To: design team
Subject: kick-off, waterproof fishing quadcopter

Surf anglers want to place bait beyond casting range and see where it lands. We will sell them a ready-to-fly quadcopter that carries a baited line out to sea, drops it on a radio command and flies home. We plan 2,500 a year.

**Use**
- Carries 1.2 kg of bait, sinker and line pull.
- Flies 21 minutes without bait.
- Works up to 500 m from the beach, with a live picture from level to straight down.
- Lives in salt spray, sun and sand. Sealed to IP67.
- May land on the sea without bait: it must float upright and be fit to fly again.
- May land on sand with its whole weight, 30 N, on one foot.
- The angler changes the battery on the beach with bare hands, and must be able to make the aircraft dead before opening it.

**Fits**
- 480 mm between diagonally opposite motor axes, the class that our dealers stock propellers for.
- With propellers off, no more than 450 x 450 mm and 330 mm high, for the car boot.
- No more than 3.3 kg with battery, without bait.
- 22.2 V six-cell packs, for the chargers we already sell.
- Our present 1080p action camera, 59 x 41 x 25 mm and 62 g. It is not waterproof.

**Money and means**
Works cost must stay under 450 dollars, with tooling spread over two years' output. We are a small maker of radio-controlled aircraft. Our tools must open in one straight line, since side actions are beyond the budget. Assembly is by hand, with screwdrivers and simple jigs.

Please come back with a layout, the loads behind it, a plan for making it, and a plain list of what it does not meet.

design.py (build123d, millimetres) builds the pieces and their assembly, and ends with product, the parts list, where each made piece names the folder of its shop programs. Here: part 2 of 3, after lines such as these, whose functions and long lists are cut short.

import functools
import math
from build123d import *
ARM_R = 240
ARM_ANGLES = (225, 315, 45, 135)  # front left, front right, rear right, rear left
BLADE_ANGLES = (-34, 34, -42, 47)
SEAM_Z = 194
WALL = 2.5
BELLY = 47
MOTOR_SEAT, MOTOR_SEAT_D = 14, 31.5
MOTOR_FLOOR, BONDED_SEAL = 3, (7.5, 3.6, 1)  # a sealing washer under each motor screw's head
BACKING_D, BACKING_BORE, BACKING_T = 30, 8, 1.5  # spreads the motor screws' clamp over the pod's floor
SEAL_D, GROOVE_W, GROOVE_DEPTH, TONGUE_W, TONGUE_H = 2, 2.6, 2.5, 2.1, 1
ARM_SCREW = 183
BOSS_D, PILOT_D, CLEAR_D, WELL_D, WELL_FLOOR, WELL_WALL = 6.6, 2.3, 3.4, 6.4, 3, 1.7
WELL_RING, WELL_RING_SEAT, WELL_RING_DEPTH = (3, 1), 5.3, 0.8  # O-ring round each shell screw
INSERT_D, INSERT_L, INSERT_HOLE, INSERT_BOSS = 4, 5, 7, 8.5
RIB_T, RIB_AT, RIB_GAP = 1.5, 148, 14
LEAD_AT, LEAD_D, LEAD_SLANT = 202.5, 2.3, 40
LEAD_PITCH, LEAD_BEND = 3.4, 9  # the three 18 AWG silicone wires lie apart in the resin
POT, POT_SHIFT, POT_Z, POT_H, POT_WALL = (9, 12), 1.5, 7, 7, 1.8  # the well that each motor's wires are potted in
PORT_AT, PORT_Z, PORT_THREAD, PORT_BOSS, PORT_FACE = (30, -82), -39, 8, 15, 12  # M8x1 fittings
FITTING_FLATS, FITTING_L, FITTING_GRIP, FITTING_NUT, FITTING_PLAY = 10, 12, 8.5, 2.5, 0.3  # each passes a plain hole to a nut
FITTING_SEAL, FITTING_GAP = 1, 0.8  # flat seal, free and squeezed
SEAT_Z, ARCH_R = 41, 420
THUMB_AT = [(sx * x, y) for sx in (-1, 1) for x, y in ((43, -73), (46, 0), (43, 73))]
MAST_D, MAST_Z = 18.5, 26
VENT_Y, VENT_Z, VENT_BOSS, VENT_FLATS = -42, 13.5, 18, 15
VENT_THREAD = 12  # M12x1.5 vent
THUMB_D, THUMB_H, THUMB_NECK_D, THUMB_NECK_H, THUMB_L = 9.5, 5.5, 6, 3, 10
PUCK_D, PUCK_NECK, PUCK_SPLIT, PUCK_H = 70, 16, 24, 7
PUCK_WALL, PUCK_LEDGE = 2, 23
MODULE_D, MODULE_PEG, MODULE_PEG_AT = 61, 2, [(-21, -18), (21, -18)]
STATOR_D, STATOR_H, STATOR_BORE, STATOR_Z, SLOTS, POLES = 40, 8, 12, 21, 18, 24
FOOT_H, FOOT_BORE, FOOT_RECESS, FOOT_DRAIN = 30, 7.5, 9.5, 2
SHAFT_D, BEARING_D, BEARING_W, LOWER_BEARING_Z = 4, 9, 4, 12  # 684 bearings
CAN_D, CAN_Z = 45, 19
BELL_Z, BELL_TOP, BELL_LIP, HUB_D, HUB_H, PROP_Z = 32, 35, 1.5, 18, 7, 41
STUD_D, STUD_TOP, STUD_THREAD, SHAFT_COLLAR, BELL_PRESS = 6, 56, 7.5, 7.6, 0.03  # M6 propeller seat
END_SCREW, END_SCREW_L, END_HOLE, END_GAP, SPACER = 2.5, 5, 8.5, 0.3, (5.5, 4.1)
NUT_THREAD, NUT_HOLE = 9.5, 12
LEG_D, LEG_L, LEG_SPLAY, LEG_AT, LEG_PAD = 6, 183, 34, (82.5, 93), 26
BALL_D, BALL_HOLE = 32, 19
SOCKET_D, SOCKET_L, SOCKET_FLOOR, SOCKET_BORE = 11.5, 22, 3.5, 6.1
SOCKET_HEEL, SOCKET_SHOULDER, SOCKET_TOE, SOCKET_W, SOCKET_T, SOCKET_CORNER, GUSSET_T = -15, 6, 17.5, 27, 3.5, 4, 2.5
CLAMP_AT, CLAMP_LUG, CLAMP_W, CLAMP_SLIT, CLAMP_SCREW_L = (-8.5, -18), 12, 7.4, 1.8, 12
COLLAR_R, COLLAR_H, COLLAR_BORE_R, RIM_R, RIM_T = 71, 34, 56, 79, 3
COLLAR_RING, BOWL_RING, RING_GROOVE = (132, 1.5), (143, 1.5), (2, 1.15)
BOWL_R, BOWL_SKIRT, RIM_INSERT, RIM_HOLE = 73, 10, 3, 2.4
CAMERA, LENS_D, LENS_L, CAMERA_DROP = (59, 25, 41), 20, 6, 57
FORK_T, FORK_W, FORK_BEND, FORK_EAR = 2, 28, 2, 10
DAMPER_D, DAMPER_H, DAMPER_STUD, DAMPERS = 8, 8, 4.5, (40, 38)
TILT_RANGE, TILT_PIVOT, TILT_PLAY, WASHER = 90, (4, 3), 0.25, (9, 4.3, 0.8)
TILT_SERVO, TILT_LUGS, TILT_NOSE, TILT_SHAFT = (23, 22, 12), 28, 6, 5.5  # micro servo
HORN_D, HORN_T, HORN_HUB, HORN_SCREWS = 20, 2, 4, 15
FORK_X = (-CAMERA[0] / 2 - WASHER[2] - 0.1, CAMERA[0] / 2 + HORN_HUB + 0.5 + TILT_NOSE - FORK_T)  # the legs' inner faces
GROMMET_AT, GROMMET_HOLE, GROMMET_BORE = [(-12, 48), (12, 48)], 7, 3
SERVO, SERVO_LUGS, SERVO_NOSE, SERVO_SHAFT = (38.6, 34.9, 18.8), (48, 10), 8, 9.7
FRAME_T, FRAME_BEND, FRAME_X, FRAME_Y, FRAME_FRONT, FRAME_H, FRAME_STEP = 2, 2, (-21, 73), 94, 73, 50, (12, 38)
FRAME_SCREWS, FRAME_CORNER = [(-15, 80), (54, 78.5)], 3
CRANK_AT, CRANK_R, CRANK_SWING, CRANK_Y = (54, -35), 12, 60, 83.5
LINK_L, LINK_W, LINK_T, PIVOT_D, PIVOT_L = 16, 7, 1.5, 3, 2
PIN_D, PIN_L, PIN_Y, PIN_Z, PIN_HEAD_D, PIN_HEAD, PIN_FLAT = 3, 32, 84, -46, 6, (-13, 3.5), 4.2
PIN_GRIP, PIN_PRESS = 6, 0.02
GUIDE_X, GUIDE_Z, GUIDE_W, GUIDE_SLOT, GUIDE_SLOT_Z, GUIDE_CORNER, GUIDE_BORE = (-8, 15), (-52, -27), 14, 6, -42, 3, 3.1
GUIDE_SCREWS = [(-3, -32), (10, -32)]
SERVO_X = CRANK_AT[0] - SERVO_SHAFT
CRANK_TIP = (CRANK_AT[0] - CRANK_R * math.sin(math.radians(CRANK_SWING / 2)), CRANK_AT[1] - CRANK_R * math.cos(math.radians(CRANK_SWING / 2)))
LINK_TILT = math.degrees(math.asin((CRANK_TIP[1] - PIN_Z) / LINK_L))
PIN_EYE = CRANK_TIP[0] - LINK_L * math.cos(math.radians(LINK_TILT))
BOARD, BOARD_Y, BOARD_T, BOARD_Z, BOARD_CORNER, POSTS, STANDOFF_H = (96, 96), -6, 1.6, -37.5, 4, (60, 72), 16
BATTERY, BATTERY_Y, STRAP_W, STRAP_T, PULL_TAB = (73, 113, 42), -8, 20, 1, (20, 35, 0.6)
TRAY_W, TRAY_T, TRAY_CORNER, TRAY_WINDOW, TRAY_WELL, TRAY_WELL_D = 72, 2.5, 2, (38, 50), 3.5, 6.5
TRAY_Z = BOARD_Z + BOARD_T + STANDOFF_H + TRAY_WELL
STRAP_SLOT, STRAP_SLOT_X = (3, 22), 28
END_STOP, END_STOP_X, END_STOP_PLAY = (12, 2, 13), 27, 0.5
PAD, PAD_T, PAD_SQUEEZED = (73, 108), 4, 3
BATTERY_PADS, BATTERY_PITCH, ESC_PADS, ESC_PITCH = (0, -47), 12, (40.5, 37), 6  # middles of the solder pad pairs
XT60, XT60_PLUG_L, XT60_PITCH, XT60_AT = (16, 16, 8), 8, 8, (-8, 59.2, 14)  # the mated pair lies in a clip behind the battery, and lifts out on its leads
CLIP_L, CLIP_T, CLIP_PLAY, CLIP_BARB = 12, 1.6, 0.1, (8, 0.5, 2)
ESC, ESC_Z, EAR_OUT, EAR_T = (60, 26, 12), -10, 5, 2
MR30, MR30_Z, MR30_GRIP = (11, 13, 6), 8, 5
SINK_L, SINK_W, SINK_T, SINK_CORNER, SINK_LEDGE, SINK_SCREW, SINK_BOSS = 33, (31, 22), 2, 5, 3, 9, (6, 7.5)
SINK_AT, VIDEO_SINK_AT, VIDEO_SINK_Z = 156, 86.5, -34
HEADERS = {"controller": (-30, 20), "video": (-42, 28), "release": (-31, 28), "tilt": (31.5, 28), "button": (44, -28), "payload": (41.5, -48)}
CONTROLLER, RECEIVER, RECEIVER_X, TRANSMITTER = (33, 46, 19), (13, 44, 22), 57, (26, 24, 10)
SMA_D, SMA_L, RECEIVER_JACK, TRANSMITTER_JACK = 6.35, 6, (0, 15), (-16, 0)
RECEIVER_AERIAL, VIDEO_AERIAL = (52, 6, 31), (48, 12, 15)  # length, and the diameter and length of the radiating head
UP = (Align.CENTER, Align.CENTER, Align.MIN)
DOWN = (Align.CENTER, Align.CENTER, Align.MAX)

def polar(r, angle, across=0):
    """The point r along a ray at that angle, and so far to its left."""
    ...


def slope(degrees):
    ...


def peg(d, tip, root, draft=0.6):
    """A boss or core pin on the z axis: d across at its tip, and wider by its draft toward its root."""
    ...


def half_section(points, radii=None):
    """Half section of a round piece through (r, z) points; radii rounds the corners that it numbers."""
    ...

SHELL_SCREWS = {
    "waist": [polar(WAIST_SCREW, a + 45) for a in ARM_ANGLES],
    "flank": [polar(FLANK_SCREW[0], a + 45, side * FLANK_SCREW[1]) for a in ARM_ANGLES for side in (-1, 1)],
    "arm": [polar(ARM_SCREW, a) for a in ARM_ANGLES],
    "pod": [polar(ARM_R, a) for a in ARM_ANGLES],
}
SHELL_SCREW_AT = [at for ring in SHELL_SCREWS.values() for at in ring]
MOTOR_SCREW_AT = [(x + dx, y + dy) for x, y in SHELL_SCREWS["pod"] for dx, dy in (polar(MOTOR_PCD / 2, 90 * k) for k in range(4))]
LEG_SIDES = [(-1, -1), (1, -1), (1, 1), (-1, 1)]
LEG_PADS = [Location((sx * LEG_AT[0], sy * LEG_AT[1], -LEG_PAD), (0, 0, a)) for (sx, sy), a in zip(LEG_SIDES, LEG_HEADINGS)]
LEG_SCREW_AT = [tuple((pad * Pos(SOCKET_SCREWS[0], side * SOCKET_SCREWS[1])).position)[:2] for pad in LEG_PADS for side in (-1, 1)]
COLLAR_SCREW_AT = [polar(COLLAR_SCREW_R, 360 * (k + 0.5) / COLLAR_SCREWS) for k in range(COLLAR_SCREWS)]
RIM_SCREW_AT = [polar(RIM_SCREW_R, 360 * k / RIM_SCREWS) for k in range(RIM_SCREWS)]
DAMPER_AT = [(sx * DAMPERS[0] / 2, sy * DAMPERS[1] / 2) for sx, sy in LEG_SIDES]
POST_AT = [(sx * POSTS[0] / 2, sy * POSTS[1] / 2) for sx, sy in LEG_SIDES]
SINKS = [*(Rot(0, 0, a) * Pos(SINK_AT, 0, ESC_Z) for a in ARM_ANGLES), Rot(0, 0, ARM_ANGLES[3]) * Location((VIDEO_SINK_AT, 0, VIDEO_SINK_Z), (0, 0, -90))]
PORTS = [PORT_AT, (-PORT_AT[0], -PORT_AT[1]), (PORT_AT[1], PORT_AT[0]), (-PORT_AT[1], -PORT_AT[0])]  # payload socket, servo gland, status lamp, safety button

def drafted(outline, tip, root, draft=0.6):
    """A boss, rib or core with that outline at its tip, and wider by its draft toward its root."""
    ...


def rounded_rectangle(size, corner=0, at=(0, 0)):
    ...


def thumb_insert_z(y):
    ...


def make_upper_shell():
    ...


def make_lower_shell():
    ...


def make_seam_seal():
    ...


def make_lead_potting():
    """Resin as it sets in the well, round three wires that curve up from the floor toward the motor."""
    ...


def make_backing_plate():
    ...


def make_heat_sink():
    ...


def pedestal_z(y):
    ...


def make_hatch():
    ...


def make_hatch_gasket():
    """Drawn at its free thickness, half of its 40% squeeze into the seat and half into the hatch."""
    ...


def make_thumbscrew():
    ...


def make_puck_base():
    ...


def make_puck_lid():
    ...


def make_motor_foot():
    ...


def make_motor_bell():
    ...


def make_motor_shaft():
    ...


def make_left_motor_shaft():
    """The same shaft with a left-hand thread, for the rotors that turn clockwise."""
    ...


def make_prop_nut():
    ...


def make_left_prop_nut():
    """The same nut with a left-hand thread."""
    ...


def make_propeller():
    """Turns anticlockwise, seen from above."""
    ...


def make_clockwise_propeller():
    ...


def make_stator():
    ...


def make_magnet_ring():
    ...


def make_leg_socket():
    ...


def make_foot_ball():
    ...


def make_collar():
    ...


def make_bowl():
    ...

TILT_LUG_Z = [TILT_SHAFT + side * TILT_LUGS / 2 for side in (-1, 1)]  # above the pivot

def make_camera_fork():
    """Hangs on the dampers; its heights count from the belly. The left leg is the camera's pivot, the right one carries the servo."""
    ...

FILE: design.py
# ---------------------------------------------------------------- Bait release

SERVO_SCREW_AT = [(SERVO_X + sx * SERVO_LUGS[0] / 2, CRANK_AT[1] + sz * SERVO_LUGS[1] / 2) for sx, sz in LEG_SIDES]
FRAME_CORNERS = [(FRAME_X[1], -FRAME_H), (FRAME_STEP[0], -FRAME_H), (FRAME_STEP[0], -FRAME_STEP[1]), (FRAME_X[0], -FRAME_STEP[1])]
SERVO_WINDOW = (SERVO[0] + 0.6, SERVO[2] + 0.6)


def make_release_frame():
    (x0, x1), back = FRAME_X, FRAME_Y + FRAME_T
    with BuildPart() as frame:
        with BuildSketch(Plane.YZ.offset(x0)) as side:
            Polygon((FRAME_FRONT, 0), (FRAME_FRONT, -FRAME_T), (FRAME_Y, -FRAME_T), (FRAME_Y, -FRAME_H), (back, -FRAME_H), (back, 0), align=None)
            fillet(side.vertices().sort_by_distance((back, 0, 0))[0], FRAME_BEND + FRAME_T)
            fillet(side.vertices().sort_by_distance((FRAME_Y, -FRAME_T, 0))[0], FRAME_BEND)
        extrude(amount=x1 - x0, dir=(1, 0, 0))
        with BuildSketch(Plane.XZ.offset(-back)):
            with Locations((SERVO_X, CRANK_AT[1])):
                Rectangle(*SERVO_WINDOW)
            with Locations((FRAME_STEP[0], -FRAME_STEP[1])):
                Rectangle(x1 - x0, FRAME_H, align=Align.MAX)
            with Locations(*SERVO_SCREW_AT, *GUIDE_SCREWS):
                Circle(CLEAR_D / 2)
        extrude(amount=FRAME_T, mode=Mode.SUBTRACT)
        with Locations(*FRAME_SCREWS):
            Hole(CLEAR_D / 2)
        fillet(frame.edges().filter_by(Axis.Z).group_by(Axis.Y)[0], FRAME_CORNER)
        across = frame.edges().filter_by(Axis.Y)
        fillet([across.sort_by_distance((x, FRAME_Y, z))[0] for x, z in FRAME_CORNERS], FRAME_CORNER)
    return frame.part


def make_release_guide():
    (x0, x1), (z0, z1) = GUIDE_X, GUIDE_Z
    with BuildPart() as guide:
        with BuildSketch(Plane.XZ):
            with Locations((x0, z0)):
                RectangleRounded(x1 - x0, z1 - z0, GUIDE_CORNER, align=Align.MIN)
            with Locations((0, z0)):
                SlotCenterToCenter(2 * (GUIDE_SLOT_Z - z0), GUIDE_SLOT, rotation=90, mode=Mode.SUBTRACT)
        extrude(amount=GUIDE_W)
        with Locations(*[Plane((x, 0, z), z_dir=(0, 1, 0)) for x, z in GUIDE_SCREWS]):
            Hole(1.5)
        with Locations(Plane((0, PIN_Y - FRAME_Y, PIN_Z), z_dir=(1, 0, 0))):
            Hole(GUIDE_BORE / 2)
    return guide.part


def make_pin_head():
    """The eye that joins the release pin to the link; its cross hole is at 0."""
    with BuildPart() as pin:
        with Locations((0, 0, PIN_HEAD[0])):
            Cylinder(PIN_HEAD_D / 2, PIN_HEAD[1] - PIN_HEAD[0], align=UP)
        chamfer(pin.edges().sort_by(Axis.Z)[0], 0.4)
        with Locations(Plane((0, 0, PIN_HEAD[0]), z_dir=(0, 0, -1))):
            CounterSinkHole((PIN_D - PIN_PRESS) / 2, PIN_D / 2 + 0.3, PIN_GRIP, 90)
            Hole(PIN_D / 2 - 0.1, PIN_GRIP + 0.6)
        with Locations((0, CRANK_Y - PIN_Y, -PIN_FLAT)):
            Box(2 * PIN_HEAD_D, PIN_HEAD_D, 4 * PIN_FLAT, align=(Align.CENTER, Align.MAX, Align.MIN), mode=Mode.SUBTRACT)
        with Locations(Plane.XZ):
            Hole(1)
    return pin.part


def make_release_link():
    with BuildPart() as link:
        with BuildSketch():
            SlotCenterToCenter(LINK_L, LINK_W)
            with GridLocations(LINK_L, 0, 2, 1):
                Circle(PIVOT_D / 2 + 0.1, mode=Mode.SUBTRACT)
        extrude(amount=LINK_T)
    return link.part


# ---------------------------------------------------------------- Tray and board

BATTERY_ENDS = [BATTERY_Y + side * BATTERY[1] / 2 for side in (-1, 1)]
PAD_WINDOW = (2 * STRAP_SLOT_X + STRAP_SLOT[0], STRAP_SLOT[1])


CLIP_SEAT, CLIP_GAP = XT60_AT[2] - TRAY_Z, XT60[1] + CLIP_PLAY
CLIP_CATCH = CLIP_SEAT + XT60[2] + CLIP_PLAY


def clip_hollow():
    """The clip's tower is open underneath, up to its barbs."""
    return Pos(*XT60_AT[:2]) * drafted(rounded_rectangle((CLIP_L - 2 * CLIP_T, CLIP_GAP)), CLIP_CATCH, -1)


def make_tray():
    """Its underside is at z = 0. The strap is threaded through its slots, and stays in it."""
    reach, (barb_l, barb, lead_in) = BATTERY[1] / 2 + END_STOP_PLAY + END_STOP[1] / 2, CLIP_BARB
    top, half = CLIP_CATCH + lead_in, CLIP_GAP / 2
    with BuildPart() as tray:
        with BuildSketch():
            with Locations((0, BATTERY_Y)):
                RectangleRounded(TRAY_W, 2 * reach + END_STOP[1] + 1, TRAY_CORNER)
            with Locations(XT60_AT[:2]):
                RectangleRounded(CLIP_L + 4, CLIP_GAP + 2 * CLIP_T + 1.2, 1)
            RectangleRounded(*TRAY_WINDOW, 8, mode=Mode.SUBTRACT)
            with Locations((0, BATTERY_Y)), GridLocations(2 * STRAP_SLOT_X, 0, 2, 1):
                RectangleRounded(*STRAP_SLOT, 1, mode=Mode.SUBTRACT)
        extrude(amount=TRAY_T)
        with Locations((0, BATTERY_Y)), GridLocations(2 * END_STOP_X, 2 * reach, 2, 2):
            add(drafted(rounded_rectangle(END_STOP[:2], 0.5), TRAY_T + END_STOP[2], TRAY_T))
        with Locations(XT60_AT[:2]):
            add(drafted(rounded_rectangle((CLIP_L, CLIP_GAP + 2 * CLIP_T), 0.5), top, TRAY_T))
            with Locations((0, 0, CLIP_SEAT)):
                Box(2 * CLIP_L, CLIP_GAP, top, align=UP, mode=Mode.SUBTRACT)
        with BuildSketch(Plane((*XT60_AT[:2], 0), x_dir=(0, 1, 0), z_dir=(1, 0, 0))):
            Polygon((half - barb, CLIP_CATCH), (half + 1, CLIP_CATCH), (half + 1, top), (half, top), align=None)
            mirror(about=Plane.YZ)
        extrude(amount=barb_l / 2, both=True)
        add(clip_hollow(), mode=Mode.SUBTRACT)
        with Locations(*POST_AT):
            add(peg(TRAY_WELL_D + 3.5, -TRAY_WELL, 0, 2))
            add(peg(TRAY_WELL_D, TRAY_T - TRAY_WELL, TRAY_T, 2), mode=Mode.SUBTRACT)
            Hole(CLEAR_D / 2)
    return tray.part


def make_battery_pad():
    with BuildPart() as pad:
        with BuildSketch():
            with Locations((0, BATTERY_Y)):
                RectangleRounded(*PAD, 5)
                RectangleRounded(*PAD_WINDOW, 1, mode=Mode.SUBTRACT)
            with Locations(*POST_AT):
                Circle(TRAY_WELL_D / 2, mode=Mode.SUBTRACT)
        extrude(amount=PAD_T)
    return pad.part


def make_power_board():
    with BuildPart() as board:
        with BuildSketch():
            with Locations((0, BOARD_Y)):
                RectangleRounded(*BOARD, BOARD_CORNER)
            with Locations(*POST_AT):
                Circle(1.6, mode=Mode.SUBTRACT)
            with Locations(BATTERY_PADS), GridLocations(BATTERY_PITCH, 0, 2, 1):
                Circle(3.75 / 2, mode=Mode.SUBTRACT)
            with GridLocations(2 * ESC_PADS[0], 2 * ESC_PADS[1], 2, 2), GridLocations(ESC_PITCH, 0, 2, 1):
                Circle(2.15 / 2, mode=Mode.SUBTRACT)
        extrude(amount=BOARD_T)
    return board.part


# ---------------------------------------------------------------- Bought parts

def make_tube(outside, bore, length):
    with BuildPart() as tube:
        Cylinder(outside / 2, length, align=UP)
        Hole(bore / 2)
    return tube.part


def make_rod(d, length):
    with BuildPart() as rod:
        Cylinder(d / 2, length, align=UP)
        chamfer(rod.edges().filter_by(GeomType.CIRCLE), 0.3)
    return rod.part


def make_case(size, corner=2):
    with BuildPart() as case:
        Box(*size, align=UP)
        fillet(case.edges().filter_by(Axis.Z), corner)
    return case.part


def make_pan_screw(d, length, head, high, point=0):
    """ISO 7045, or with a point a tapping screw."""
    tip = [(0.3, -length), (d / 2, point - length)] if point else [(0.38 * d, -length), (d / 2, 0.12 * d - length)]
    with BuildPart() as screw:
        revolve(half_section([(0, -length), *tip, (d / 2, 0), (head / 2, 0), (head / 2, 0.45 * high), (0.3 * head, high), (0, high)]), Axis.Z)
        with Locations((0, 0, high)), PolarLocations(0, 2, 0, 180):
            Box(0.5 * head, 0.12 * head, 0.55 * high, align=DOWN, mode=Mode.SUBTRACT)
    return screw.part


def make_cap_screw(d, length, head, high, key, shoulder=None):
    """A hexagon socket screw, or with a shoulder (across, long) a shoulder screw, whose origin is on the shoulder's end."""
    across, long = shoulder or (d, 0)
    with BuildPart() as screw:
        Cylinder(d / 2, length, align=DOWN)
        if long:
            Cylinder(across / 2, long, align=UP)
        with Locations((0, 0, long)):
            Cylinder(head / 2, high, align=UP)
        with BuildSketch(Plane.XY.offset(long + high)):
            RegularPolygon(key / 2, 6, major_radius=False)
        extrude(amount=-0.55 * high, mode=Mode.SUBTRACT)
    return screw.part


def make_nut(d, flats, high, collar=0):
    with BuildPart() as nut:
        with BuildSketch():
            RegularPolygon(flats / 2, 6, major_radius=False)
        extrude(amount=high)
        if collar:
            Cylinder(flats / 2 - 0.2, high + collar, align=UP)
        Hole(d / 2)
    return nut.part


def make_insert(outside, length):
    with BuildPart() as insert:
        Cylinder(outside / 2, length, align=DOWN)
        Hole((outside - 1) / 2)
    return insert.part


def make_o_ring(bore, cord):
    with BuildPart() as ring:
        Torus((bore + cord) / 2, cord / 2)
    return ring.part


def make_standoff():
    with BuildPart() as standoff:
        with BuildSketch():
            RegularPolygon(2.75, 6, major_radius=False)
        extrude(amount=STANDOFF_H)
        Cylinder(1.5, 6, align=DOWN)
        with Locations((0, 0, STANDOFF_H)):
            Hole(1.5, 8)
    return standoff.part


def make_fitting(hex_h, cap_d, cap_h, bore=0):
    """A threaded bulkhead fitting: socket, gland or button, its thread pointing to -z."""
    with BuildPart() as fitting:
        with BuildSketch():
            RegularPolygon(FITTING_FLATS / 2, 6, major_radius=False)
        extrude(amount=hex_h)
        Cylinder(cap_d / 2, hex_h + cap_h, align=UP)
        fillet(fitting.edges().sort_by(Axis.Z)[-1], 0.8)
        Cylinder(PORT_THREAD / 2, FITTING_L, align=DOWN)
        if bore:
            Hole(bore / 2)
    return fitting.part


def make_vent():
    flats, high = VENT_FLATS, 7.5
    with BuildPart() as vent:
        with BuildSketch():
            RegularPolygon(flats / 2, 6, major_radius=False, rotation=30)
        extrude(amount=high)
        Cylinder(flats / 2 + 0.8, high, align=UP, mode=Mode.INTERSECT)
        Cylinder(VENT_THREAD / 2, FITTING_L, align=DOWN)
        Cylinder(3.5, FITTING_L, align=DOWN, mode=Mode.SUBTRACT)
        with Locations((0, 0, 3.5)), PolarLocations(flats / 2, 6):
            Box(4, 3, 1.6, mode=Mode.SUBTRACT)
    return vent.part


def make_grommet():
    r, bore = GROMMET_HOLE / 2, GROMMET_BORE / 2
    with BuildPart() as grommet:
        revolve(half_section([(bore, -1.5), (r + 1.5, -1.5), (r + 1.5, 0), (r + 0.1, 0), (r + 0.1, WALL), (r + 1.2, WALL), (r, WALL + 1.5), (bore, WALL + 1.5)]), Axis.Z)
    return grommet.part


def make_satellite_module():
    with BuildPart() as module:
        Cylinder(MODULE_D / 2, 1.2, align=UP)
        with Locations(*MODULE_PEG_AT):
            Hole(MODULE_PEG / 2 + 0.1)
        Box(25, 25, 5.2, align=UP)
        Box(9, 5, 3, align=DOWN)
    return module.part


def on_sink(size):
    """A cased unit whose heat plate lies on a heat sink, with an ear for the sink's screw."""
    with BuildPart() as unit:
        with Locations((SINK_SCREW - EAR_OUT - size[0] / 2, 0)):
            add(make_case(size))
        with BuildSketch():
            with Locations((SINK_SCREW - EAR_OUT / 2, 0)):
                SlotCenterToCenter(EAR_OUT, 8)
        extrude(amount=EAR_T)
        with Locations((SINK_SCREW, 0)):
            Hole(CLEAR_D / 2)
    return unit.part


ESC_END = SINK_SCREW - EAR_OUT - ESC[0]  # the inboard face, with the leads and the motor's socket


def make_speed_controller():
    with BuildPart() as esc:
        add(on_sink(ESC))
        with Locations((ESC_END, 0, MR30_Z)):
            Box(2 * MR30_GRIP, MR30[1] - 2, MR30[2] - 2, mode=Mode.SUBTRACT)
    return esc.part


def make_plug(size, grip):
    """A keyed plug whose nose points to +x."""
    with BuildPart() as plug:
        Box(*size, align=(Align.MAX, Align.CENTER, Align.CENTER))
        chamfer(plug.edges().filter_by(Axis.X).group_by(Axis.Y)[0], 1)
        Box(grip, size[1] - 1.96, size[2] - 1.96, align=(Align.MIN, Align.CENTER, Align.CENTER))
    return plug.part


def make_power_socket():
    """XT60 socket on a loose lead; its mouth is at x = 0 and faces -x."""
    with BuildPart() as socket:
        Box(*XT60, align=(Align.MIN, Align.CENTER, Align.CENTER))
        chamfer(socket.edges().filter_by(Axis.X).group_by(Axis.Y)[0], 1)
        Box(2 * (XT60_PLUG_L - 1), XT60[1] - 2, XT60[2] - 2, mode=Mode.SUBTRACT)
    return socket.part


def make_video_transmitter():
    with BuildPart() as radio:
        add(on_sink(TRANSMITTER))
        with Locations((*TRANSMITTER_JACK, TRANSMITTER[2])):
            Cylinder(SMA_D / 2, SMA_L, align=UP)
    return radio.part


def make_receiver():
    with BuildPart() as radio:
        add(make_case(RECEIVER))
        with Locations((*RECEIVER_JACK, RECEIVER[2])):
            Cylinder(SMA_D / 2, SMA_L, align=UP)
    return radio.part


def make_aerial(length, head_d, head_l):
    """An SMA nut, a stiff coaxial stalk and the radiating head."""
    with BuildPart() as aerial:
        with BuildSketch():
            RegularPolygon(4, 6, major_radius=False)
        extrude(amount=SMA_L + 3)
        Cylinder(1.8, length, align=UP)
        with Locations((0, 0, length)):
            Cylinder(head_d / 2, head_l, align=DOWN)
        fillet(aerial.edges().sort_by(Axis.Z)[-1], 2)
        Cylinder(SMA_D / 2, SMA_L + 1, align=UP, mode=Mode.SUBTRACT)
    return aerial.part


def make_battery():
    with BuildPart() as pack:
        add(make_case(BATTERY, 4))
        with Locations((0, (BATTERY[1] - PULL_TAB[1]) / 2 - 2, BATTERY[2])):
            Box(*PULL_TAB, align=UP)
    return pack.part


def make_strap():
    """Over the battery, round the tray's edges, up through its slots and across its top; heights count from there."""
    half = [(0, STRAP_T / 2), (STRAP_SLOT_X, STRAP_T / 2), (STRAP_SLOT_X, -TRAY_T - STRAP_T / 2), ((BATTERY[0] + STRAP_T) / 2, -TRAY_T - STRAP_T / 2),
            ((BATTERY[0] + STRAP_T) / 2, PAD_SQUEEZED + BATTERY[2] + STRAP_T / 2)]
    with BuildSketch() as line:
        Polygon(*half[1:], *[(-x, z) for x, z in half[:0:-1]], align=None)
    with BuildPart() as strap:
        with BuildSketch(Plane.XZ):
            offset(line.sketch, STRAP_T / 2, kind=Kind.INTERSECTION)
            offset(line.sketch, -STRAP_T / 2, kind=Kind.INTERSECTION, mode=Mode.SUBTRACT)
        extrude(amount=STRAP_W / 2, both=True)
    return strap.part


def make_damper():
    with BuildPart() as damper:
        Cylinder(DAMPER_D / 2, DAMPER_H, align=DOWN)
        Cylinder(1.5, DAMPER_STUD, align=UP)
        with Locations(Plane((0, 0, -DAMPER_H), z_dir=(0, 0, -1))):
            Hole(1.5, DAMPER_STUD + 0.5)
    return damper.part


def make_tilt_servo_case():
    """The shaft is on the x axis and points to -x; the lugs' front face is at x = 0."""
    length, high, wide = TILT_SERVO
    with BuildPart() as case:
        with Locations((-TILT_NOSE, 0, TILT_SHAFT)):
            Box(high, wide, length, align=(Align.MIN, Align.CENTER, Align.CENTER))
        fillet(case.edges().filter_by(Axis.X), 1)
        with Locations((0, 0, TILT_SHAFT)):
            Box(2, wide - 0.5, TILT_LUGS + 4.5, align=(Align.MIN, Align.CENTER, Align.CENTER))
        with Locations(*[Plane((0, 0, z), z_dir=(1, 0, 0)) for z in TILT_LUG_Z]):
            Hole(1.1)
        with Locations(Plane((-TILT_NOSE, 0, 0), z_dir=(-1, 0, 0))):
            Hole(2.45, 3.5)
    return case.part


def make_tilt_servo_output():
    """The splined shaft along +z with its disc horn."""
    with BuildPart() as output:
        Cylinder(HORN_D / 2, HORN_T, align=UP)
        Cylinder(3.5, HORN_HUB, align=UP)
        Cylinder(2.4, HORN_HUB + 3.9, align=UP)
        with GridLocations(HORN_SCREWS, 0, 2, 1):
            Hole(1.1)
    return output.part


def make_servo_case():
    """The lugs' front face is at y = 0, the shaft points to -y."""
    with BuildPart() as case:
        with Locations((0, -SERVO_NOSE, 0)):
            Box(*SERVO, align=(Align.CENTER, Align.MIN, Align.CENTER))
        fillet(case.edges().filter_by(Axis.Y), 1.5)
        Box(SERVO_LUGS[0] + 7, 2.5, SERVO[2] - 0.8, align=(Align.CENTER, Align.MIN, Align.CENTER))
        with Locations(Plane.XZ), GridLocations(*SERVO_LUGS, 2, 2):
            Hole(CLEAR_D / 2)
        with Locations(Plane((SERVO_SHAFT, -SERVO_NOSE, 0), z_dir=(0, -1, 0))):
            Hole(3, 4)
    return case.part


def make_servo_output():
    """The splined shaft along +y with its aluminium crank, which hangs along -z."""
    with BuildPart() as output:
        with BuildSketch(Plane.XZ):
            with Locations((0, -CRANK_R / 2)):
                SlotCenterToCenter(CRANK_R, 7, rotation=90)
            Circle(5.5)
            with Locations((0, -CRANK_R)):
                Circle(1, mode=Mode.SUBTRACT)
        extrude(amount=-3.5)
        with BuildSketch(Plane.XZ):
            Circle(5.9 / 2)
        extrude(amount=-7.9)
    return output.part


def make_camera():
    with BuildPart() as camera:
        Box(*CAMERA)
        fillet(camera.edges().filter_by(Axis.Y), 4)
        with BuildSketch(Plane.XZ.offset(CAMERA[1] / 2)):
            Circle(LENS_D / 2)
        extrude(amount=LENS_L)
        with Locations(Plane((-CAMERA[0] / 2, 0, 0), z_dir=(-1, 0, 0))):
            Hole(1.5, 6)
        with Locations(*[Plane((CAMERA[0] / 2, 0, side * HORN_SCREWS / 2), z_dir=(1, 0, 0)) for side in (-1, 1)]):
            Hole(1, 6)
    return camera.part


# ---------------------------------------------------------------- Places

BELLY_Z = SEAM_Z - BELLY
HATCH_Z = SEAM_Z + SEAT_Z
RIM_Z = BELLY_Z - COLLAR_H
DECK_Z = SEAM_Z + TRAY_Z + TRAY_T
MOTOR_Z = SEAM_Z + MOTOR_SEAT
PIVOT_Z = BELLY_Z - CAMERA_DROP
UPSIDE_DOWN, TO_FRONT, TO_REAR, TO_LEFT, TO_RIGHT = (180, 0, 0), (90, 0, 0), (-90, 0, 0), (0, -90, 0), (0, 90, 0)
MOTORS = [Location((*polar(ARM_R, a), MOTOR_Z)) for a in ARM_ANGLES]
ROTORS = [place * Rot(0, 0, a) for place, a in zip(MOTORS, BLADE_ANGLES)]
ARMS = [Location((0, 0, SEAM_Z), (0, 0, a)) for a in ARM_ANGLES]
LEGS = [Pos(0, 0, SEAM_Z) * pad * Rot(0, -LEG_SPLAY, 0) for pad in LEG_PADS]
FITTINGS = [Location((*at, SEAM_Z + PORT_Z), UPSIDE_DOWN) for at in PORTS]
VENT = Location((0, VENT_Y, HATCH_Z + VENT_Z))
ON_SEAL, SEAL_SEAT, NUT_SEAT = (Pos(0, 0, z) for z in (FITTING_GAP, (FITTING_GAP - FITTING_SEAL) / 2, -FITTING_GRIP - FITTING_NUT))
FLOOR_Z = BELLY_Z + WALL
BACKING_Z = MOTOR_Z - MOTOR_FLOOR - BACKING_T
COOLED = [Pos(0, 0, SEAM_Z) * sink for sink in SINKS]
RADIO = Location((RECEIVER_X, 0, FLOOR_Z))
XT60_MOUTH = Location((XT60_AT[0] + XT60[0] / 2, XT60_AT[1], SEAM_Z + XT60_AT[2] + XT60[2] / 2), (0, 0, 180))
TILT_SERVO_X = FORK_X[1] + FORK_T
BEARING_ZS = (LOWER_BEARING_Z, FOOT_H - BEARING_W)
BALL_DROP = SOCKET_FLOOR + LEG_L - (BALL_HOLE - BALL_D / 2)

if __name__ == "__main__":
    m3x6, m3x8, m3x10 = (make_pan_screw(3, length, 5.6, 2.4) for length in (6, 8, 10))
    shell_screw, tapping_screw = (make_pan_screw(2.9, length, 5.5, 2.4, 2.3) for length in (13, 9.5))
    m2x6, end_screw = make_pan_screw(2, 6, 4, 1.6), make_pan_screw(END_SCREW, END_SCREW_L, 5, 2.1)
    clamp_screw, pivot_screw = make_cap_screw(3, CLAMP_SCREW_L, 5.5, 3, 2.5), make_cap_screw(2, 3, 5, 2, 1.5, (PIVOT_D, PIVOT_L))
    rim_insert, insert, lock_nut, standoff = make_insert(RIM_INSERT, RIM_T), make_insert(INSERT_D, INSERT_L), make_nut(3, 5.5, 2.4, 1.6), make_standoff()
    well_ring, grommet, damper = make_o_ring(*WELL_RING), make_grommet(), make_damper()
    bonded_seal, tray_screw = make_tube(*BONDED_SEAL[:2], 1.2 * BONDED_SEAL[2]), make_cap_screw(3, 6, 5.7, 1.65, 2)
    fitting_seal, fitting_nut = make_tube(FITTING_FLATS + 0.5, PORT_THREAD, FITTING_SEAL), make_nut(PORT_THREAD, FITTING_FLATS, FITTING_NUT)
    outer_ring, inner_ring = make_tube(BEARING_D, 6, BEARING_W), make_tube(5.6, SHAFT_D, BEARING_W)
    spacer = make_tube(*SPACER, BEARING_ZS[1] - BEARING_ZS[0] - BEARING_W)
    foot, stator, magnet_ring, bell = make_motor_foot(), make_stator(), make_magnet_ring(), make_motor_bell()
    potting, backing_plate, heat_sink, motor_plug = make_lead_potting(), make_backing_plate(), make_heat_sink(), make_plug(MR30, MR30_GRIP - 0.5)
    shaft, left_shaft, nut, left_nut = make_motor_shaft(), make_left_motor_shaft(), make_prop_nut(), make_left_prop_nut()
    propeller, clockwise_propeller, esc, thumbscrew = make_propeller(), make_clockwise_propeller(), make_speed_controller(), make_thumbscrew()
    socket, leg, ball = make_leg_socket(), make_rod(LEG_D, LEG_L), make_foot_ball()
    assembly = Compound(children=[
        Location((0, 0, SEAM_Z)) * make_lower_shell(),  # Lower shell-1
        Location((0, 0, SEAM_Z)) * make_upper_shell(),  # Upper shell-1
        Location((0, 0, SEAM_Z - (GROOVE_DEPTH + TONGUE_H) / 2)) * make_seam_seal(),  # Seam seal-1
        *[Location((*at, SEAM_Z - WELL_RING_DEPTH / 2)) * well_ring for at in SHELL_SCREW_AT],  # Screw seal
        *[Location((*at, SEAM_Z - WELL_FLOOR), UPSIDE_DOWN) * shell_screw for at in SHELL_SCREW_AT],  # Shell screw
        *[Location((x, y, SEAM_Z + thumb_insert_z(y))) * insert for x, y in THUMB_AT],  # Insert
        *[Location((*at, SEAM_Z + BOARD_Z)) * insert for at in POST_AT],  # Insert
        *[Location((*at, SEAM_Z - LEG_PAD), UPSIDE_DOWN) * insert for at in LEG_SCREW_AT],  # Insert
        *[Location((*at, BELLY_Z), UPSIDE_DOWN) * insert for at in FRAME_SCREWS + DAMPER_AT],  # Insert
        *[arm * Pos(LEAD_AT, 0, 0) * potting for arm in ARMS],  # Lead potting
        FITTINGS[0] * ON_SEAL * make_fitting(2.5, 8.5, 5),  # Payload socket-1
        FITTINGS[1] * ON_SEAL * make_fitting(3, 9.5, 6, 3),  # Servo gland-1
        FITTINGS[2] * ON_SEAL * make_fitting(2, 7, 2),  # Status lamp-1
        *[place * SEAL_SEAT * fitting_seal for place in FITTINGS],  # Fitting seal
        *[place * NUT_SEAT * fitting_nut for place in FITTINGS],  # Fitting nut
        *[Location((*at, BELLY_Z)) * grommet for at in GROMMET_AT],  # Camera grommet
        *[place * foot for place in MOTORS],  # Motor foot
        *[place * Pos(0, 0, STATOR_Z) * stator for place in MOTORS],  # Stator
        *[place * Pos(0, 0, z) * outer_ring for place in MOTORS for z in BEARING_ZS],  # Bearing outer ring
        *[place * Pos(0, 0, z) * inner_ring for place in ROTORS for z in BEARING_ZS],  # Bearing inner ring
        *[place * Pos(0, 0, LOWER_BEARING_Z + BEARING_W) * spacer for place in ROTORS],  # Bearing spacer
        *[place * shaft for place in ROTORS[::2]],  # Motor shaft
        *[place * left_shaft for place in ROTORS[1::2]],  # Left-hand motor shaft
        *[place * bell for place in ROTORS],  # Motor bell
        *[place * Pos(0, 0, CAN_Z) * magnet_ring for place in ROTORS],  # Magnet ring
        *[place * Location((0, 0, LOWER_BEARING_Z), UPSIDE_DOWN) * end_screw for place in ROTORS],  # Shaft screw
        *[place * Pos(0, 0, PROP_Z) * propeller for place in ROTORS[::2]],  # Propeller
        *[place * Pos(0, 0, PROP_Z) * clockwise_propeller for place in ROTORS[1::2]],  # Clockwise propeller
        *[place * Pos(0, 0, PROP_Z + HUB_H) * nut for place in ROTORS[::2]],  # Propeller nut
        *[place * Pos(0, 0, PROP_Z + HUB_H) * left_nut for place in ROTORS[1::2]],  # Left-hand propeller nut
        *[Location((*at, BACKING_Z)) * backing_plate for at in SHELL_SCREWS["pod"]],  # Backing plate
        *[Location((*at, BACKING_Z + 0.1 * BONDED_SEAL[2]), UPSIDE_DOWN) * bonded_seal for at in MOTOR_SCREW_AT],  # Motor screw seal
        *[Location((*at, BACKING_Z - BONDED_SEAL[2]), UPSIDE_DOWN) * m3x10 for at in MOTOR_SCREW_AT],  # Motor screw
        Location((0, 0, HATCH_Z)) * make_hatch_gasket(),  # Hatch gasket-1
        Location((0, 0, HATCH_Z)) * make_hatch(),  # Hatch-1
        *[Location((x, y, HATCH_Z + pedestal_z(y))) * thumbscrew for x, y in THUMB_AT],  # Thumbscrew
        VENT * ON_SEAL * make_vent(),  # Vent-1
        VENT * SEAL_SEAT * make_tube(VENT_FLATS, VENT_THREAD, FITTING_SEAL),  # Vent seal-1
        VENT * NUT_SEAT * make_nut(VENT_THREAD, VENT_FLATS, FITTING_NUT),  # Vent nut-1
        FITTINGS[3] * ON_SEAL * make_fitting(4, 7, 2.5),  # Safety button-1
        Location((0, 0, HATCH_Z + MAST_Z)) * make_puck_base(),  # Puck base-1
        Location((0, 0, HATCH_Z + MAST_Z + PUCK_LEDGE)) * make_satellite_module(),  # Satellite module-1
        Location((0, 0, HATCH_Z + MAST_Z + PUCK_SPLIT)) * make_puck_lid(),  # Puck lid-1
        *[place * socket for place in LEGS],  # Leg socket
        *[Location((*at, SEAM_Z - LEG_PAD - SOCKET_T), UPSIDE_DOWN) * m3x8 for at in LEG_SCREW_AT],  # Socket screw
        *[place * Pos(0, 0, -SOCKET_FLOOR - LEG_L) * leg for place in LEGS],  # Leg
        *[place * Location((-CLAMP_W / 2 - 0.05, *CLAMP_AT), TO_LEFT) * clamp_screw for place in LEGS],  # Leg clamp screw
        *[place * Pos(0, 0, -BALL_DROP) * ball for place in LEGS],  # Foot ball
        Location((0, 0, BELLY_Z)) * make_collar(),  # Collar-1
        Location((0, 0, BELLY_Z - RING_GROOVE[1] / 2)) * make_o_ring(*COLLAR_RING),  # Collar seal-1
        Location((0, 0, RIM_Z + RING_GROOVE[1] / 2)) * make_o_ring(*BOWL_RING),  # Bowl seal-1
        Location((0, 0, RIM_Z)) * make_bowl(),  # Bowl-1
        *[Location((*at, RIM_Z - RIM_T), UPSIDE_DOWN) * m2x6 for at in RIM_SCREW_AT],  # Rim screw
        *[Location((*at, RIM_Z + RIM_T)) * rim_insert for at in RIM_SCREW_AT],  # Rim insert
        *[Location((*at, BELLY_Z - RIM_T), UPSIDE_DOWN) * tapping_screw for at in COLLAR_SCREW_AT],  # Tapping screw
        *[Location((*at, BELLY_Z)) * damper for at in DAMPER_AT],  # Damper
        Location((0, 0, BELLY_Z)) * make_camera_fork(),  # Camera fork-1
        Location((0, 0, PIVOT_Z)) * make_camera(),  # Camera-1
        Location((-CAMERA[0] / 2, 0, PIVOT_Z), TO_LEFT) * make_tube(*WASHER),  # Nylon washer-1
        Location((-CAMERA[0] / 2, 0, PIVOT_Z), TO_LEFT) * make_cap_screw(3, 4, 7, 3, 2, TILT_PIVOT),  # Tilt screw-1
        Location((TILT_SERVO_X, 0, PIVOT_Z)) * make_tilt_servo_case(),  # Tilt servo case-1
        Location((CAMERA[0] / 2, 0, PIVOT_Z), TO_RIGHT) * make_tilt_servo_output(),  # Tilt servo output-1
        *[Location((CAMERA[0] / 2 + HORN_T, 0, PIVOT_Z + side * HORN_SCREWS / 2), TO_RIGHT) * m2x6 for side in (-1, 1)],  # Tilt servo screw

        *[Location((TILT_SERVO_X + 2, 0, PIVOT_Z + z), TO_RIGHT) * m2x6 for z in TILT_LUG_Z],  # Tilt servo screw
        Location((0, 0, BELLY_Z)) * make_release_frame(),  # Release frame-1
        *[Location((*at, BELLY_Z - FRAME_T), UPSIDE_DOWN) * m3x6 for at in FRAME_SCREWS],  # Short screw
        *[Location((*at, BELLY_Z - DAMPER_H - FORK_T), UPSIDE_DOWN) * m3x6 for at in DAMPER_AT],  # Short screw
        *[place * Pos(SINK_SCREW, 0, EAR_T) * m3x6 for place in COOLED],  # Short screw
        Location((SERVO_X, FRAME_Y + FRAME_T, BELLY_Z + CRANK_AT[1])) * make_servo_case(),  # Servo case-1
        Location((CRANK_AT[0], CRANK_Y, BELLY_Z + CRANK_AT[1]), (0, CRANK_SWING / 2, 0)) * make_servo_output(),  # Servo output-1
        *[Location((x, FRAME_Y + FRAME_T + 2.5, BELLY_Z + z), TO_REAR) * m3x10 for x, z in SERVO_SCREW_AT],  # Release screw
        *[Location((x, FRAME_Y + FRAME_T, BELLY_Z + z), TO_REAR) * m3x10 for x, z in GUIDE_SCREWS],  # Release screw
        *[Location((x, FRAME_Y, BELLY_Z + z), TO_FRONT) * Rot(0, 0, 30) * lock_nut for x, z in SERVO_SCREW_AT],  # Lock nut
        *[place * Location((CLAMP_W / 2 + 0.05, *CLAMP_AT), TO_RIGHT) * lock_nut for place in LEGS],  # Lock nut
        Location((0, FRAME_Y, BELLY_Z)) * make_release_guide(),  # Release guide-1
        Location((PIN_EYE, PIN_Y, BELLY_Z + PIN_Z), TO_RIGHT) * make_pin_head(),  # Pin head-1
        Location((PIN_EYE + PIN_HEAD[0] + PIN_GRIP - PIN_L, PIN_Y, BELLY_Z + PIN_Z), TO_RIGHT) * make_rod(PIN_D, PIN_L),  # Release pin-1
        Location(((PIN_EYE + CRANK_TIP[0]) / 2, CRANK_Y - (PIVOT_L - LINK_T) / 2, BELLY_Z + (PIN_Z + CRANK_TIP[1]) / 2), (90, 0, LINK_TILT)) * make_release_link(),  # Release link-1
        *[Location((x, CRANK_Y, BELLY_Z + z), TO_FRONT) * pivot_screw for x, z in (CRANK_TIP, (PIN_EYE, PIN_Z))],  # Shoulder screw
        Location((0, 0, SEAM_Z + BOARD_Z)) * make_power_board(),  # Power board-1
        *[Location((*at, SEAM_Z + BOARD_Z + BOARD_T)) * standoff for at in POST_AT],  # Standoff
        Location((0, 0, SEAM_Z + BOARD_Z + BOARD_T)) * make_case(CONTROLLER, 3),  # Flight controller-1
        *[place * heat_sink for place in COOLED],  # Heat sink
        *[place * esc for place in COOLED[:4]],  # Speed controller
        *[place * Pos(ESC_END, 0, MR30_Z) * motor_plug for place in COOLED[:4]],  # Motor plug
        COOLED[4] * make_video_transmitter(),  # Video transmitter-1
        COOLED[4] * Pos(*TRANSMITTER_JACK, TRANSMITTER[2]) * make_aerial(*VIDEO_AERIAL),  # Video aerial-1
        RADIO * make_receiver(),  # Receiver-1
        RADIO * Pos(*RECEIVER_JACK, RECEIVER[2]) * make_aerial(*RECEIVER_AERIAL),  # Receiver aerial-1
        Location((0, 0, DECK_Z - TRAY_T)) * make_tray(),  # Tray-1
        *[Location((*at, DECK_Z - TRAY_WELL)) * tray_screw for at in POST_AT],  # Tray screw
        XT60_MOUTH * make_power_socket(),  # Power socket-1
        XT60_MOUTH * make_plug((XT60_PLUG_L, *XT60[1:]), XT60_PLUG_L - 1.5),  # Battery plug-1
        Location((0, 0, DECK_Z)) * make_battery_pad(),  # Battery pad-1
        Location((0, BATTERY_Y, DECK_Z + PAD_SQUEEZED)) * make_battery(),  # Battery-1
        Location((0, BATTERY_Y, DECK_Z)) * make_strap(),  # Battery strap-1
    ])

    ROTOR_NAMES = ["front left rotor", "front right rotor", "rear right rotor", "rear left rotor"]

    def copies(name, first, last=None):
        return [f"{name}-{k}" for k in (range(first, last + 1) if last else range(1, first + 1))]

    def handed(k):
        """Shaft, propeller and nut of rotor k."""
        names = ("Left-hand motor shaft", "Clockwise propeller", "Left-hand propeller nut") if k % 2 else ("Motor shaft", "Propeller", "Propeller nut")
        return [f"{name}-{k // 2 + 1}" for name in names]

    def thread(male, d, pitch, start, end):
        return {"male": male, "d": d, "pitch": pitch, "from": list(start), "to": list(end)}

    def jack(at, z):
        return thread(True, SMA_D, SMA_PITCH, (*at, z + SMA_L), (*at, z))

    def made(name, material, finish, **more):
        return {name: {"folder": name.lower().replace(" ", "_").replace("-", "_"), "material": material, "finish": finish, **more}}

    def put(names, way, travel, **more):
        return {"put": [names] if isinstance(names, str) else names, "from": list(way), "travel": travel, **more}

    def on_arm(k, r, across, z):
        return [*polar(r, ARM_ANGLES[k], across), z]

    def arm_way(k, out, across, up):
        return [*polar(out, ARM_ANGLES[k], across), up]

    def leg_way(k, local):
        return list((LEGS[k] * Pos(*local)).position - LEGS[k].position)

    def lead(d, finish, *points):
        """A cable on the hull through (point, direction) pairs; heights count from the seam."""
        return {"d": d, "finish": finish, "through": [["hull", [x, y, SEAM_Z + z], list(way)] for (x, y, z), way in points]}

    ABOVE, BELOW, FRONT, REAR, LEFT, RIGHT = (0, 0, 1), (0, 0, -1), (0, -1, 0), (0, 1, 0), (-1, 0, 0), (1, 0, 0)
    WHITE, STEEL, BLACK, ANODISED = "#f4f4f4 plastic", "stainless steel", "black paint", "black anodised"
    A4 = {"finish": STEEL, "material": "stainless steel 316"}
    RELEASE_SERVO = "waterproof servo 38.6 x 18.8 x 34.9, 5 V 1 N m, metal gears, with aluminium crank"
    MICRO_SERVO = "micro servo 23 x 12 x 22, 5 V 0.2 N m, metal gears, with disc horn"
    SMA_PITCH = 0.706  # 1/4-36 UNS
    AERIAL = {"finish": "black plastic", "threads": [thread(False, SMA_D, SMA_PITCH, (0, 0, 0), (0, 0, SMA_L + 1))]}
    FITTING = {**A4, "threads": [thread(True, PORT_THREAD, 1, (0, 0, 0), (0, 0, -FITTING_L))]}
    BOARD_TOP, PORT_TOP, (FC_X, FC_Y) = BOARD_Z + BOARD_T, PORT_Z + FITTING_L - FITTING_GAP, (side / 2 for side in CONTROLLER[:2])
    RED, DARK, PALE = "red rubber", "black rubber", "white rubber"

    def header(name, shift=0):
        return (HEADERS[name][0], HEADERS[name][1] + shift, BOARD_TOP)

    def on_transmitter(x, y, z):
        return tuple((SINKS[4] * Pos(x, y, z)).position)

    def battery_leads(side, colour):
        """The pack's own lead, and the board's, whose slack lets the socket be lifted out above the hatch and laid aside."""
        (x, y), z, out = (XT60_AT[0] + XT60[0] / 2, XT60_AT[1] - side * XT60_PITCH / 2), XT60_AT[2] + XT60[2] / 2, 2.3 * side
        return [lead(4, colour, ((x + 4 + out, BATTERY_ENDS[1], z - 26), (1.2 + 0.5 * side, 1, -0.8)), ((x + 25, y, z - 34), RIGHT), ((x + 42, y, z - 17), ABOVE),
                     ((x + 25, y, z), LEFT), ((x + XT60_PLUG_L, y, z), LEFT)),
                lead(4, colour, ((x - XT60[0], y, z), LEFT), ((x - XT60[0] - 13, y, z + 1), LEFT), ((-48 + out, 39, z + 2), FRONT), ((-55 + out, 16, 8), (-0.2, -1, -1)),
                     ((-52 + out, -2, -16), (0.3, -1, -0.8)), ((-28, -28 + out, -24), RIGHT), ((side * 4 - 11, -31 + out, -25), (1, -0.6, -0.2)),
                     ((BATTERY_PADS[0] + side * BATTERY_PITCH / 2, BATTERY_PADS[1], BOARD_TOP), (0.3, -1, -1.1)))]

    def service_loop(x):
        """Over the pack's rear edge and down its right side: slack that lets the hatch be lifted and laid aside."""
        return [((x - 12, x + 11, 27), RIGHT), ((x, 40, 26), FRONT), ((x, -14, 23), FRONT), ((x, -29, 8), BELOW), ((x, -14, -7), REAR)]

    def arm_leads(k):
        (sx, sy), inner, out, back = LEG_SIDES[k], SINK_AT + ESC_END, arm_way(k, 1, 0, 0), arm_way(k, -1, 0, 0)
        supply = [lead(2.6, colour, ((sx * ESC_PADS[0] + side * ESC_PITCH / 2, sy * ESC_PADS[1], BOARD_TOP), (0.1 * sx, 0.1 * sy, 1)),
                       (on_arm(k, 78, -7 * side * sy, ESC_Z - 4), arm_way(k, 1, -0.1 * side * sy, 0.6)), (on_arm(k, inner, -9 * side * sy, ESC_Z + 3), out))
                  for side, colour in ((1, RED), (-1, DARK))]
        signal = lead(1.6, PALE, ((sx * FC_X, sy * (FC_Y - 3), BOARD_TOP + 17), (sx, 0, 0)), ((sx * 36, sy * 27, BOARD_TOP + 17), (sx, 0.7 * sy, 0)),
                      (on_arm(k, 66, 0, ESC_Z - 3), arm_way(k, 1, 0, 0.4)), (on_arm(k, inner, 0, ESC_Z + 2), out))
        bent = (LEAD_AT + LEAD_BEND * (1 - math.sin(math.radians(LEAD_SLANT))), POT_Z + LEAD_BEND * math.cos(math.radians(LEAD_SLANT)))
        slant, plug_z = arm_way(k, -1, 0, -slope(LEAD_SLANT)), ESC_Z + MR30_Z
        phases = [lead(LEAD_D, DARK, (on_arm(k, ARM_R - 15, LEAD_D * n, MOTOR_SEAT + CAN_Z), arm_way(k, -1, 0, -1)), (on_arm(k, bent[0], LEAD_PITCH * n, bent[1]), slant),
                       (on_arm(k, LEAD_AT, LEAD_PITCH * n, POT_Z), BELOW), (on_arm(k, LEAD_AT, LEAD_PITCH * n, POT_Z - POT_WALL), BELOW),
                       (on_arm(k, LEAD_AT - 9.5, (past + LEAD_PITCH * n) / 2, -4), arm_way(k, -1, (past - LEAD_PITCH * n) / 12, 0)),
                       (on_arm(k, ARM_SCREW - 1, past, -2), arm_way(k, -1, 0, 0.3)),
                       (on_arm(k, RIB_AT + 5, LEAD_PITCH * n, 7), back), (on_arm(k, 80, LEAD_PITCH * n, plug_z + 20), back),
                       (on_arm(k, 70, LEAD_PITCH * n, plug_z + 10), BELOW), (on_arm(k, 80, LEAD_PITCH * n, plug_z), out), (on_arm(k, inner - MR30[0], LEAD_PITCH * n, plug_z), out))
                  for n, past in ((-1, -6.5), (0, 6.5), (1, 9.3))]
        return [*supply, signal, *phases]

    def motor_steps(k):
        shaft_name, n = handed(k)[0], k + 1
        return [{"group": f"rotor {n}", "steps": [{"put": [f"Motor bell-{n}"]}, put(shaft_name, BELOW, 30), put(f"Magnet ring-{n}", BELOW, 30)]},
                {"group": f"motor {n}", "steps": [
                    {"put": [f"Motor foot-{n}"]},
                    put([f"Bearing outer ring-{2 * n}", f"Bearing inner ring-{2 * n}"], ABOVE, 10),
                    put(f"Stator-{n}", ABOVE, 15), put(f"@rotor {n}", ABOVE, 25), put(f"Bearing spacer-{n}", BELOW, 30),
                    put([f"Bearing outer ring-{2 * n - 1}", f"Bearing inner ring-{2 * n - 1}"], BELOW, 20), put(f"Shaft screw-{n}", BELOW, 20)]}]

    product = {
        "name": "Waterproof fishing quadcopter",
        "yearly": 2500,
        "pieces": {
            **made("Lower shell", "ASA", WHITE),
            **made("Upper shell", "ASA", WHITE),
            **made("Hatch", "ASA", WHITE),
            **made("Hatch gasket", "foam", "white rubber"),  # closed-cell silicone sponge
            **made("Thumbscrew", "stainless steel 316", STEEL, threads=[thread(True, 3, 0.5, (0, 0, -THUMB_L), (0, 0, -1))]),
            **made("Puck base", "ASA", WHITE),
            **made("Puck lid", "ASA", WHITE),
            **made("Backing plate", "aluminium 5052-H32", "aluminium"),
            **made("Heat sink", "aluminium A380", "#f4f4f4 paint"),
            **made("Motor foot", "aluminium 6061-T6", ANODISED),
            **made("Motor bell", "aluminium 6061-T6", ANODISED),
            # Left-hand shafts and nuts are cut left-handed, so that each propeller's drag tightens its nut; their threads are listed without the hand
            **made("Motor shaft", "stainless steel 420", STEEL, threads=[thread(True, STUD_D, 1, (0, 0, STUD_TOP), (0, 0, STUD_TOP - STUD_THREAD - 1))]),
            **made("Left-hand motor shaft", "stainless steel 420", STEEL, threads=[thread(True, STUD_D, 1, (0, 0, STUD_TOP), (0, 0, STUD_TOP - STUD_THREAD - 1))]),
            **made("Propeller nut", "aluminium 6061-T6", "aluminium", threads=[thread(False, STUD_D, 1, (0, 0, 0), (0, 0, NUT_THREAD))]),
            **made("Left-hand propeller nut", "aluminium 6061-T6", ANODISED, threads=[thread(False, STUD_D, 1, (0, 0, 0), (0, 0, NUT_THREAD))]),
            **made("Leg socket", "PA6-GF30", "black plastic"),
            **made("Foot ball", "foam", "#f2dc12 plastic"),
            **made("Collar", "ASA", WHITE),
            **made("Bowl", "PC", "clear"),
            **made("Camera fork", "aluminium 5052-H32", "aluminium"),
            **made("Release frame", "aluminium 5052-H32", "aluminium"),
            **made("Release guide", "acetal (POM)", "black plastic"),
            **made("Pin head", "stainless steel 316", STEEL),
            **made("Release link", "stainless steel 316", STEEL),
            **made("Tray", "ASA", "black plastic"),
            **made("Battery pad", "foam", "dark grey plastic"),
            **made("Power board", "FR4", "black plastic"),
            "Seam seal": {"bought": "silicone O-ring cord 2 mm, spliced into a ring", "material": "silicone", "finish": "white rubber", "grams": 7},
            "Lead potting": {"bought": "silicone potting resin, two-part, neutral alkoxy cure", "material": "silicone", "finish": "black rubber", "grams": 0.7},
            "Screw seal": {"bought": "ORING 3x1"},
            "Collar seal": {"bought": "ORING 132x1.5", "material": "silicone"},
            "Bowl seal": {"bought": "ORING 143x1.5", "material": "silicone", "finish": "white rubber"},
            "Motor screw seal": {"bought": "bonded seal washer M3, 3.6 x 7.5 x 1", "material": "rubber NBR", "finish": "black rubber", "grams": 0.2},
            "Fitting seal": {"bought": "flat seal 8 x 10.5 x 1", "material": "rubber EPDM", "finish": "black rubber", "grams": 0.05},
            "Vent seal": {"bought": "flat seal 12 x 15 x 1", "material": "rubber EPDM", "finish": "black rubber", "grams": 0.08},
            "Fitting nut": {"bought": "panel nut M8x1", **A4, "grams": 0.8, "threads": [thread(False, PORT_THREAD, 1, (0, 0, 0), (0, 0, FITTING_NUT))]},
            "Vent nut": {"bought": "panel nut M12x1.5", **A4, "grams": 1.7, "threads": [thread(False, VENT_THREAD, 1.5, (0, 0, 0), (0, 0, FITTING_NUT))]},
            "Tray screw": {"bought": "ISO7380 M3x6", "material": "PA6", "finish": "black plastic"},  # nylon, since they lie under the battery's pouch
            "Shell screw": {"bought": "TAPPING 2.9x13", **A4},
            "Tapping screw": {"bought": "TAPPING 2.9x9.5", **A4},
            "Motor screw": {"bought": "ISO7045 M3x10", **A4},
            "Socket screw": {"bought": "ISO7045 M3x8", **A4},
            "Tilt screw": {"bought": "shoulder screw M3, shoulder 4 x 3", **A4, "grams": 1.3, "threads": [thread(True, 3, 0.5, (0, 0, 0), (0, 0, -4))]},
            "Tilt servo screw": {"bought": "ISO7045 M2x6", **A4},
            "Short screw": {"bought": "ISO7045 M3x6", **A4},
            "Release screw": {"bought": "ISO7045 M3x10", **A4},
            "Shaft screw": {"bought": "ISO7045 M2.5x5", **A4},
            "Rim screw": {"bought": "ISO7045 M2x6", **A4},
            "Leg clamp screw": {"bought": "ISO4762 M3x12", **A4, "finish": "blackened steel"},
            "Release pin": {"bought": "ISO2338 3x32", **A4},
            "Rim insert": {"bought": "INSERT M2x3"},
            "Lock nut": {"bought": "ISO10511 M3", **A4},
            "Insert": {"bought": "INSERT M3x5"},
            "Nylon washer": {"bought": "NYLON M4"},
            "Damper": {"bought": "rubber buffer 8 x 8, M3 male and female", "material": "rubber NR", "finish": "black rubber", "grams": 1.3,
                       "threads": [thread(True, 3, 0.5, (0, 0, 0), (0, 0, DAMPER_STUD)), thread(False, 3, 0.5, (0, 0, -DAMPER_H), (0, 0, DAMPER_STUD + 0.5 - DAMPER_H))]},
            "Shoulder screw": {"bought": "shoulder screw M2, shoulder 3 x 2", "material": "brass C360", "finish": "brass", "grams": 0.5, "threads": [thread(True, 2, 0.4, (0, 0, 0), (0, 0, -3))]},
            "Standoff": {"bought": "hexagon standoff M3 x 16, male and female", "material": "aluminium 6061-T6", "finish": "aluminium", "grams": 1.1,
                         "threads": [thread(True, 3, 0.5, (0, 0, 0), (0, 0, -6)), thread(False, 3, 0.5, (0, 0, STANDOFF_H), (0, 0, STANDOFF_H - 8))]},
            "Bearing outer ring": {"bought": "BEARING 684", "finish": STEEL},  # stainless, C3 play, with two rubber seals
            "Bearing inner ring": {"bought": "BEARING 684", "finish": STEEL},
            "Bearing spacer": {"bought": "precision spacer 4.1 x 5.5 x 10", **A4, "grams": 0.8},
            "Stator": {"bought": "frameless brushless motor 4008, 380 rpm/V, 22.2 V 330 W, potted", "finish": "copper", "grams": 42},
            "Magnet ring": {"bought": "frameless brushless motor 4008, 380 rpm/V, 22.2 V 330 W, potted", "finish": BLACK, "grams": 20},
            "Propeller": {"bought": "carbon fibre propeller 1355, anticlockwise", "finish": "#2c2c2e plastic", "material": "carbon fibre", "grams": 16},
            "Clockwise propeller": {"bought": "carbon fibre propeller 1355, clockwise", "finish": "#2c2c2e plastic", "material": "carbon fibre", "grams": 16},
            "Leg": {"bought": "carbon fibre rod 6, 183 long", "finish": "#242426 plastic", "material": "carbon fibre", "grams": 8},
            "Vent": {"bought": "membrane vent M12x1.5, IP68", "material": "stainless steel 316", "finish": "#a89f94 paint", "grams": 10,
                     "threads": [thread(True, VENT_THREAD, 1.5, (0, 0, 0), (0, 0, -FITTING_L))]},
            "Safety button": {"bought": "latching push button switch M8x1, IP67, 30 V 1 A", **FITTING, "grams": 5},
            "Status lamp": {"bought": "panel lamp M8x1, red and green LED, IP67, 5 V 0.2 W", **FITTING, "grams": 5},
            "Payload socket": {"bought": "panel connector M8x1, 4 poles, with cap, IP68", **FITTING, "grams": 6},
            "Servo gland": {"bought": "cable gland M8x1, IP68", **FITTING, "grams": 6},
            "Camera grommet": {"bought": "rubber grommet for a 7 mm hole and a 3 mm cable", "material": "rubber EPDM", "finish": "black rubber", "grams": 0.4},
            "Satellite module": {"bought": "GPS receiver and compass module 5 V 0.3 W", "finish": "green plastic", "grams": 18},
            "Flight controller": {"bought": "flight controller with gyroscopes, accelerometers and barometer, 5 V 1.5 W", "finish": "#b02020 plastic", "grams": 30},
            "Speed controller": {"bought": "brushless speed controller 40 A, 6S, with heat plate and MR30 socket", "finish": "#202428 plastic", "grams": 30},
            "Motor plug": {"bought": "MR30 plug, 3 poles, 30 A", "finish": "yellow plastic", "grams": 1.5},
            "Receiver": {"bought": "radio receiver 2.4 GHz, 6 channels, 5 V 0.3 W", "finish": "black plastic", "grams": 12, "threads": [jack(RECEIVER_JACK, RECEIVER[2])]},
            "Video transmitter": {"bought": "video transmitter 5.8 GHz 600 mW with on-screen display, 12 V 3 W", "finish": "aluminium", "grams": 20,
                                  "threads": [jack(TRANSMITTER_JACK, TRANSMITTER[2])]},
            "Receiver aerial": {"bought": "dipole aerial 2.4 GHz, SMA", **AERIAL, "grams": 4},
            "Video aerial": {"bought": "circularly polarised aerial 5.8 GHz, SMA", **AERIAL, "grams": 6},
            "Camera": {"bought": "action camera 1080p in its frame, 5 V 2 W", "finish": "#d8d8d8 plastic", "grams": 62,
                       "threads": [thread(False, 3, 0.5, (-CAMERA[0] / 2, 0, 0), (6 - CAMERA[0] / 2, 0, 0)),
                                   *[thread(False, 2, 0.4, (CAMERA[0] / 2, 0, z), (CAMERA[0] / 2 - 6, 0, z)) for z in (-HORN_SCREWS / 2, HORN_SCREWS / 2)]]},
            "Tilt servo case": {"bought": MICRO_SERVO, "finish": "black plastic", "grams": 12},
            "Tilt servo output": {"bought": MICRO_SERVO, "finish": "white plastic", "grams": 1.5},
            "Battery": {"bought": "lithium polymer battery pack 6S 22.2 V 6100 mAh 15C", "finish": "#27408b plastic", "grams": 880},
            "Battery strap": {"bought": "hook-and-loop strap 20 x 300", "material": "fabric", "finish": "black rubber", "grams": 4},
            "Power socket": {"bought": "XT60 socket 60 A", "finish": "yellow plastic", "grams": 4},
            "Battery plug": {"bought": "XT60 plug 60 A", "finish": "yellow plastic", "grams": 4},
            "Servo case": {"bought": RELEASE_SERVO, "finish": "black plastic", "grams": 50},
            "Servo output": {"bought": RELEASE_SERVO, "finish": "aluminium", "grams": 4,
                             "threads": [thread(False, 2, 0.4, (0, 0, -CRANK_R), (0, 3.5, -CRANK_R))]},
        },
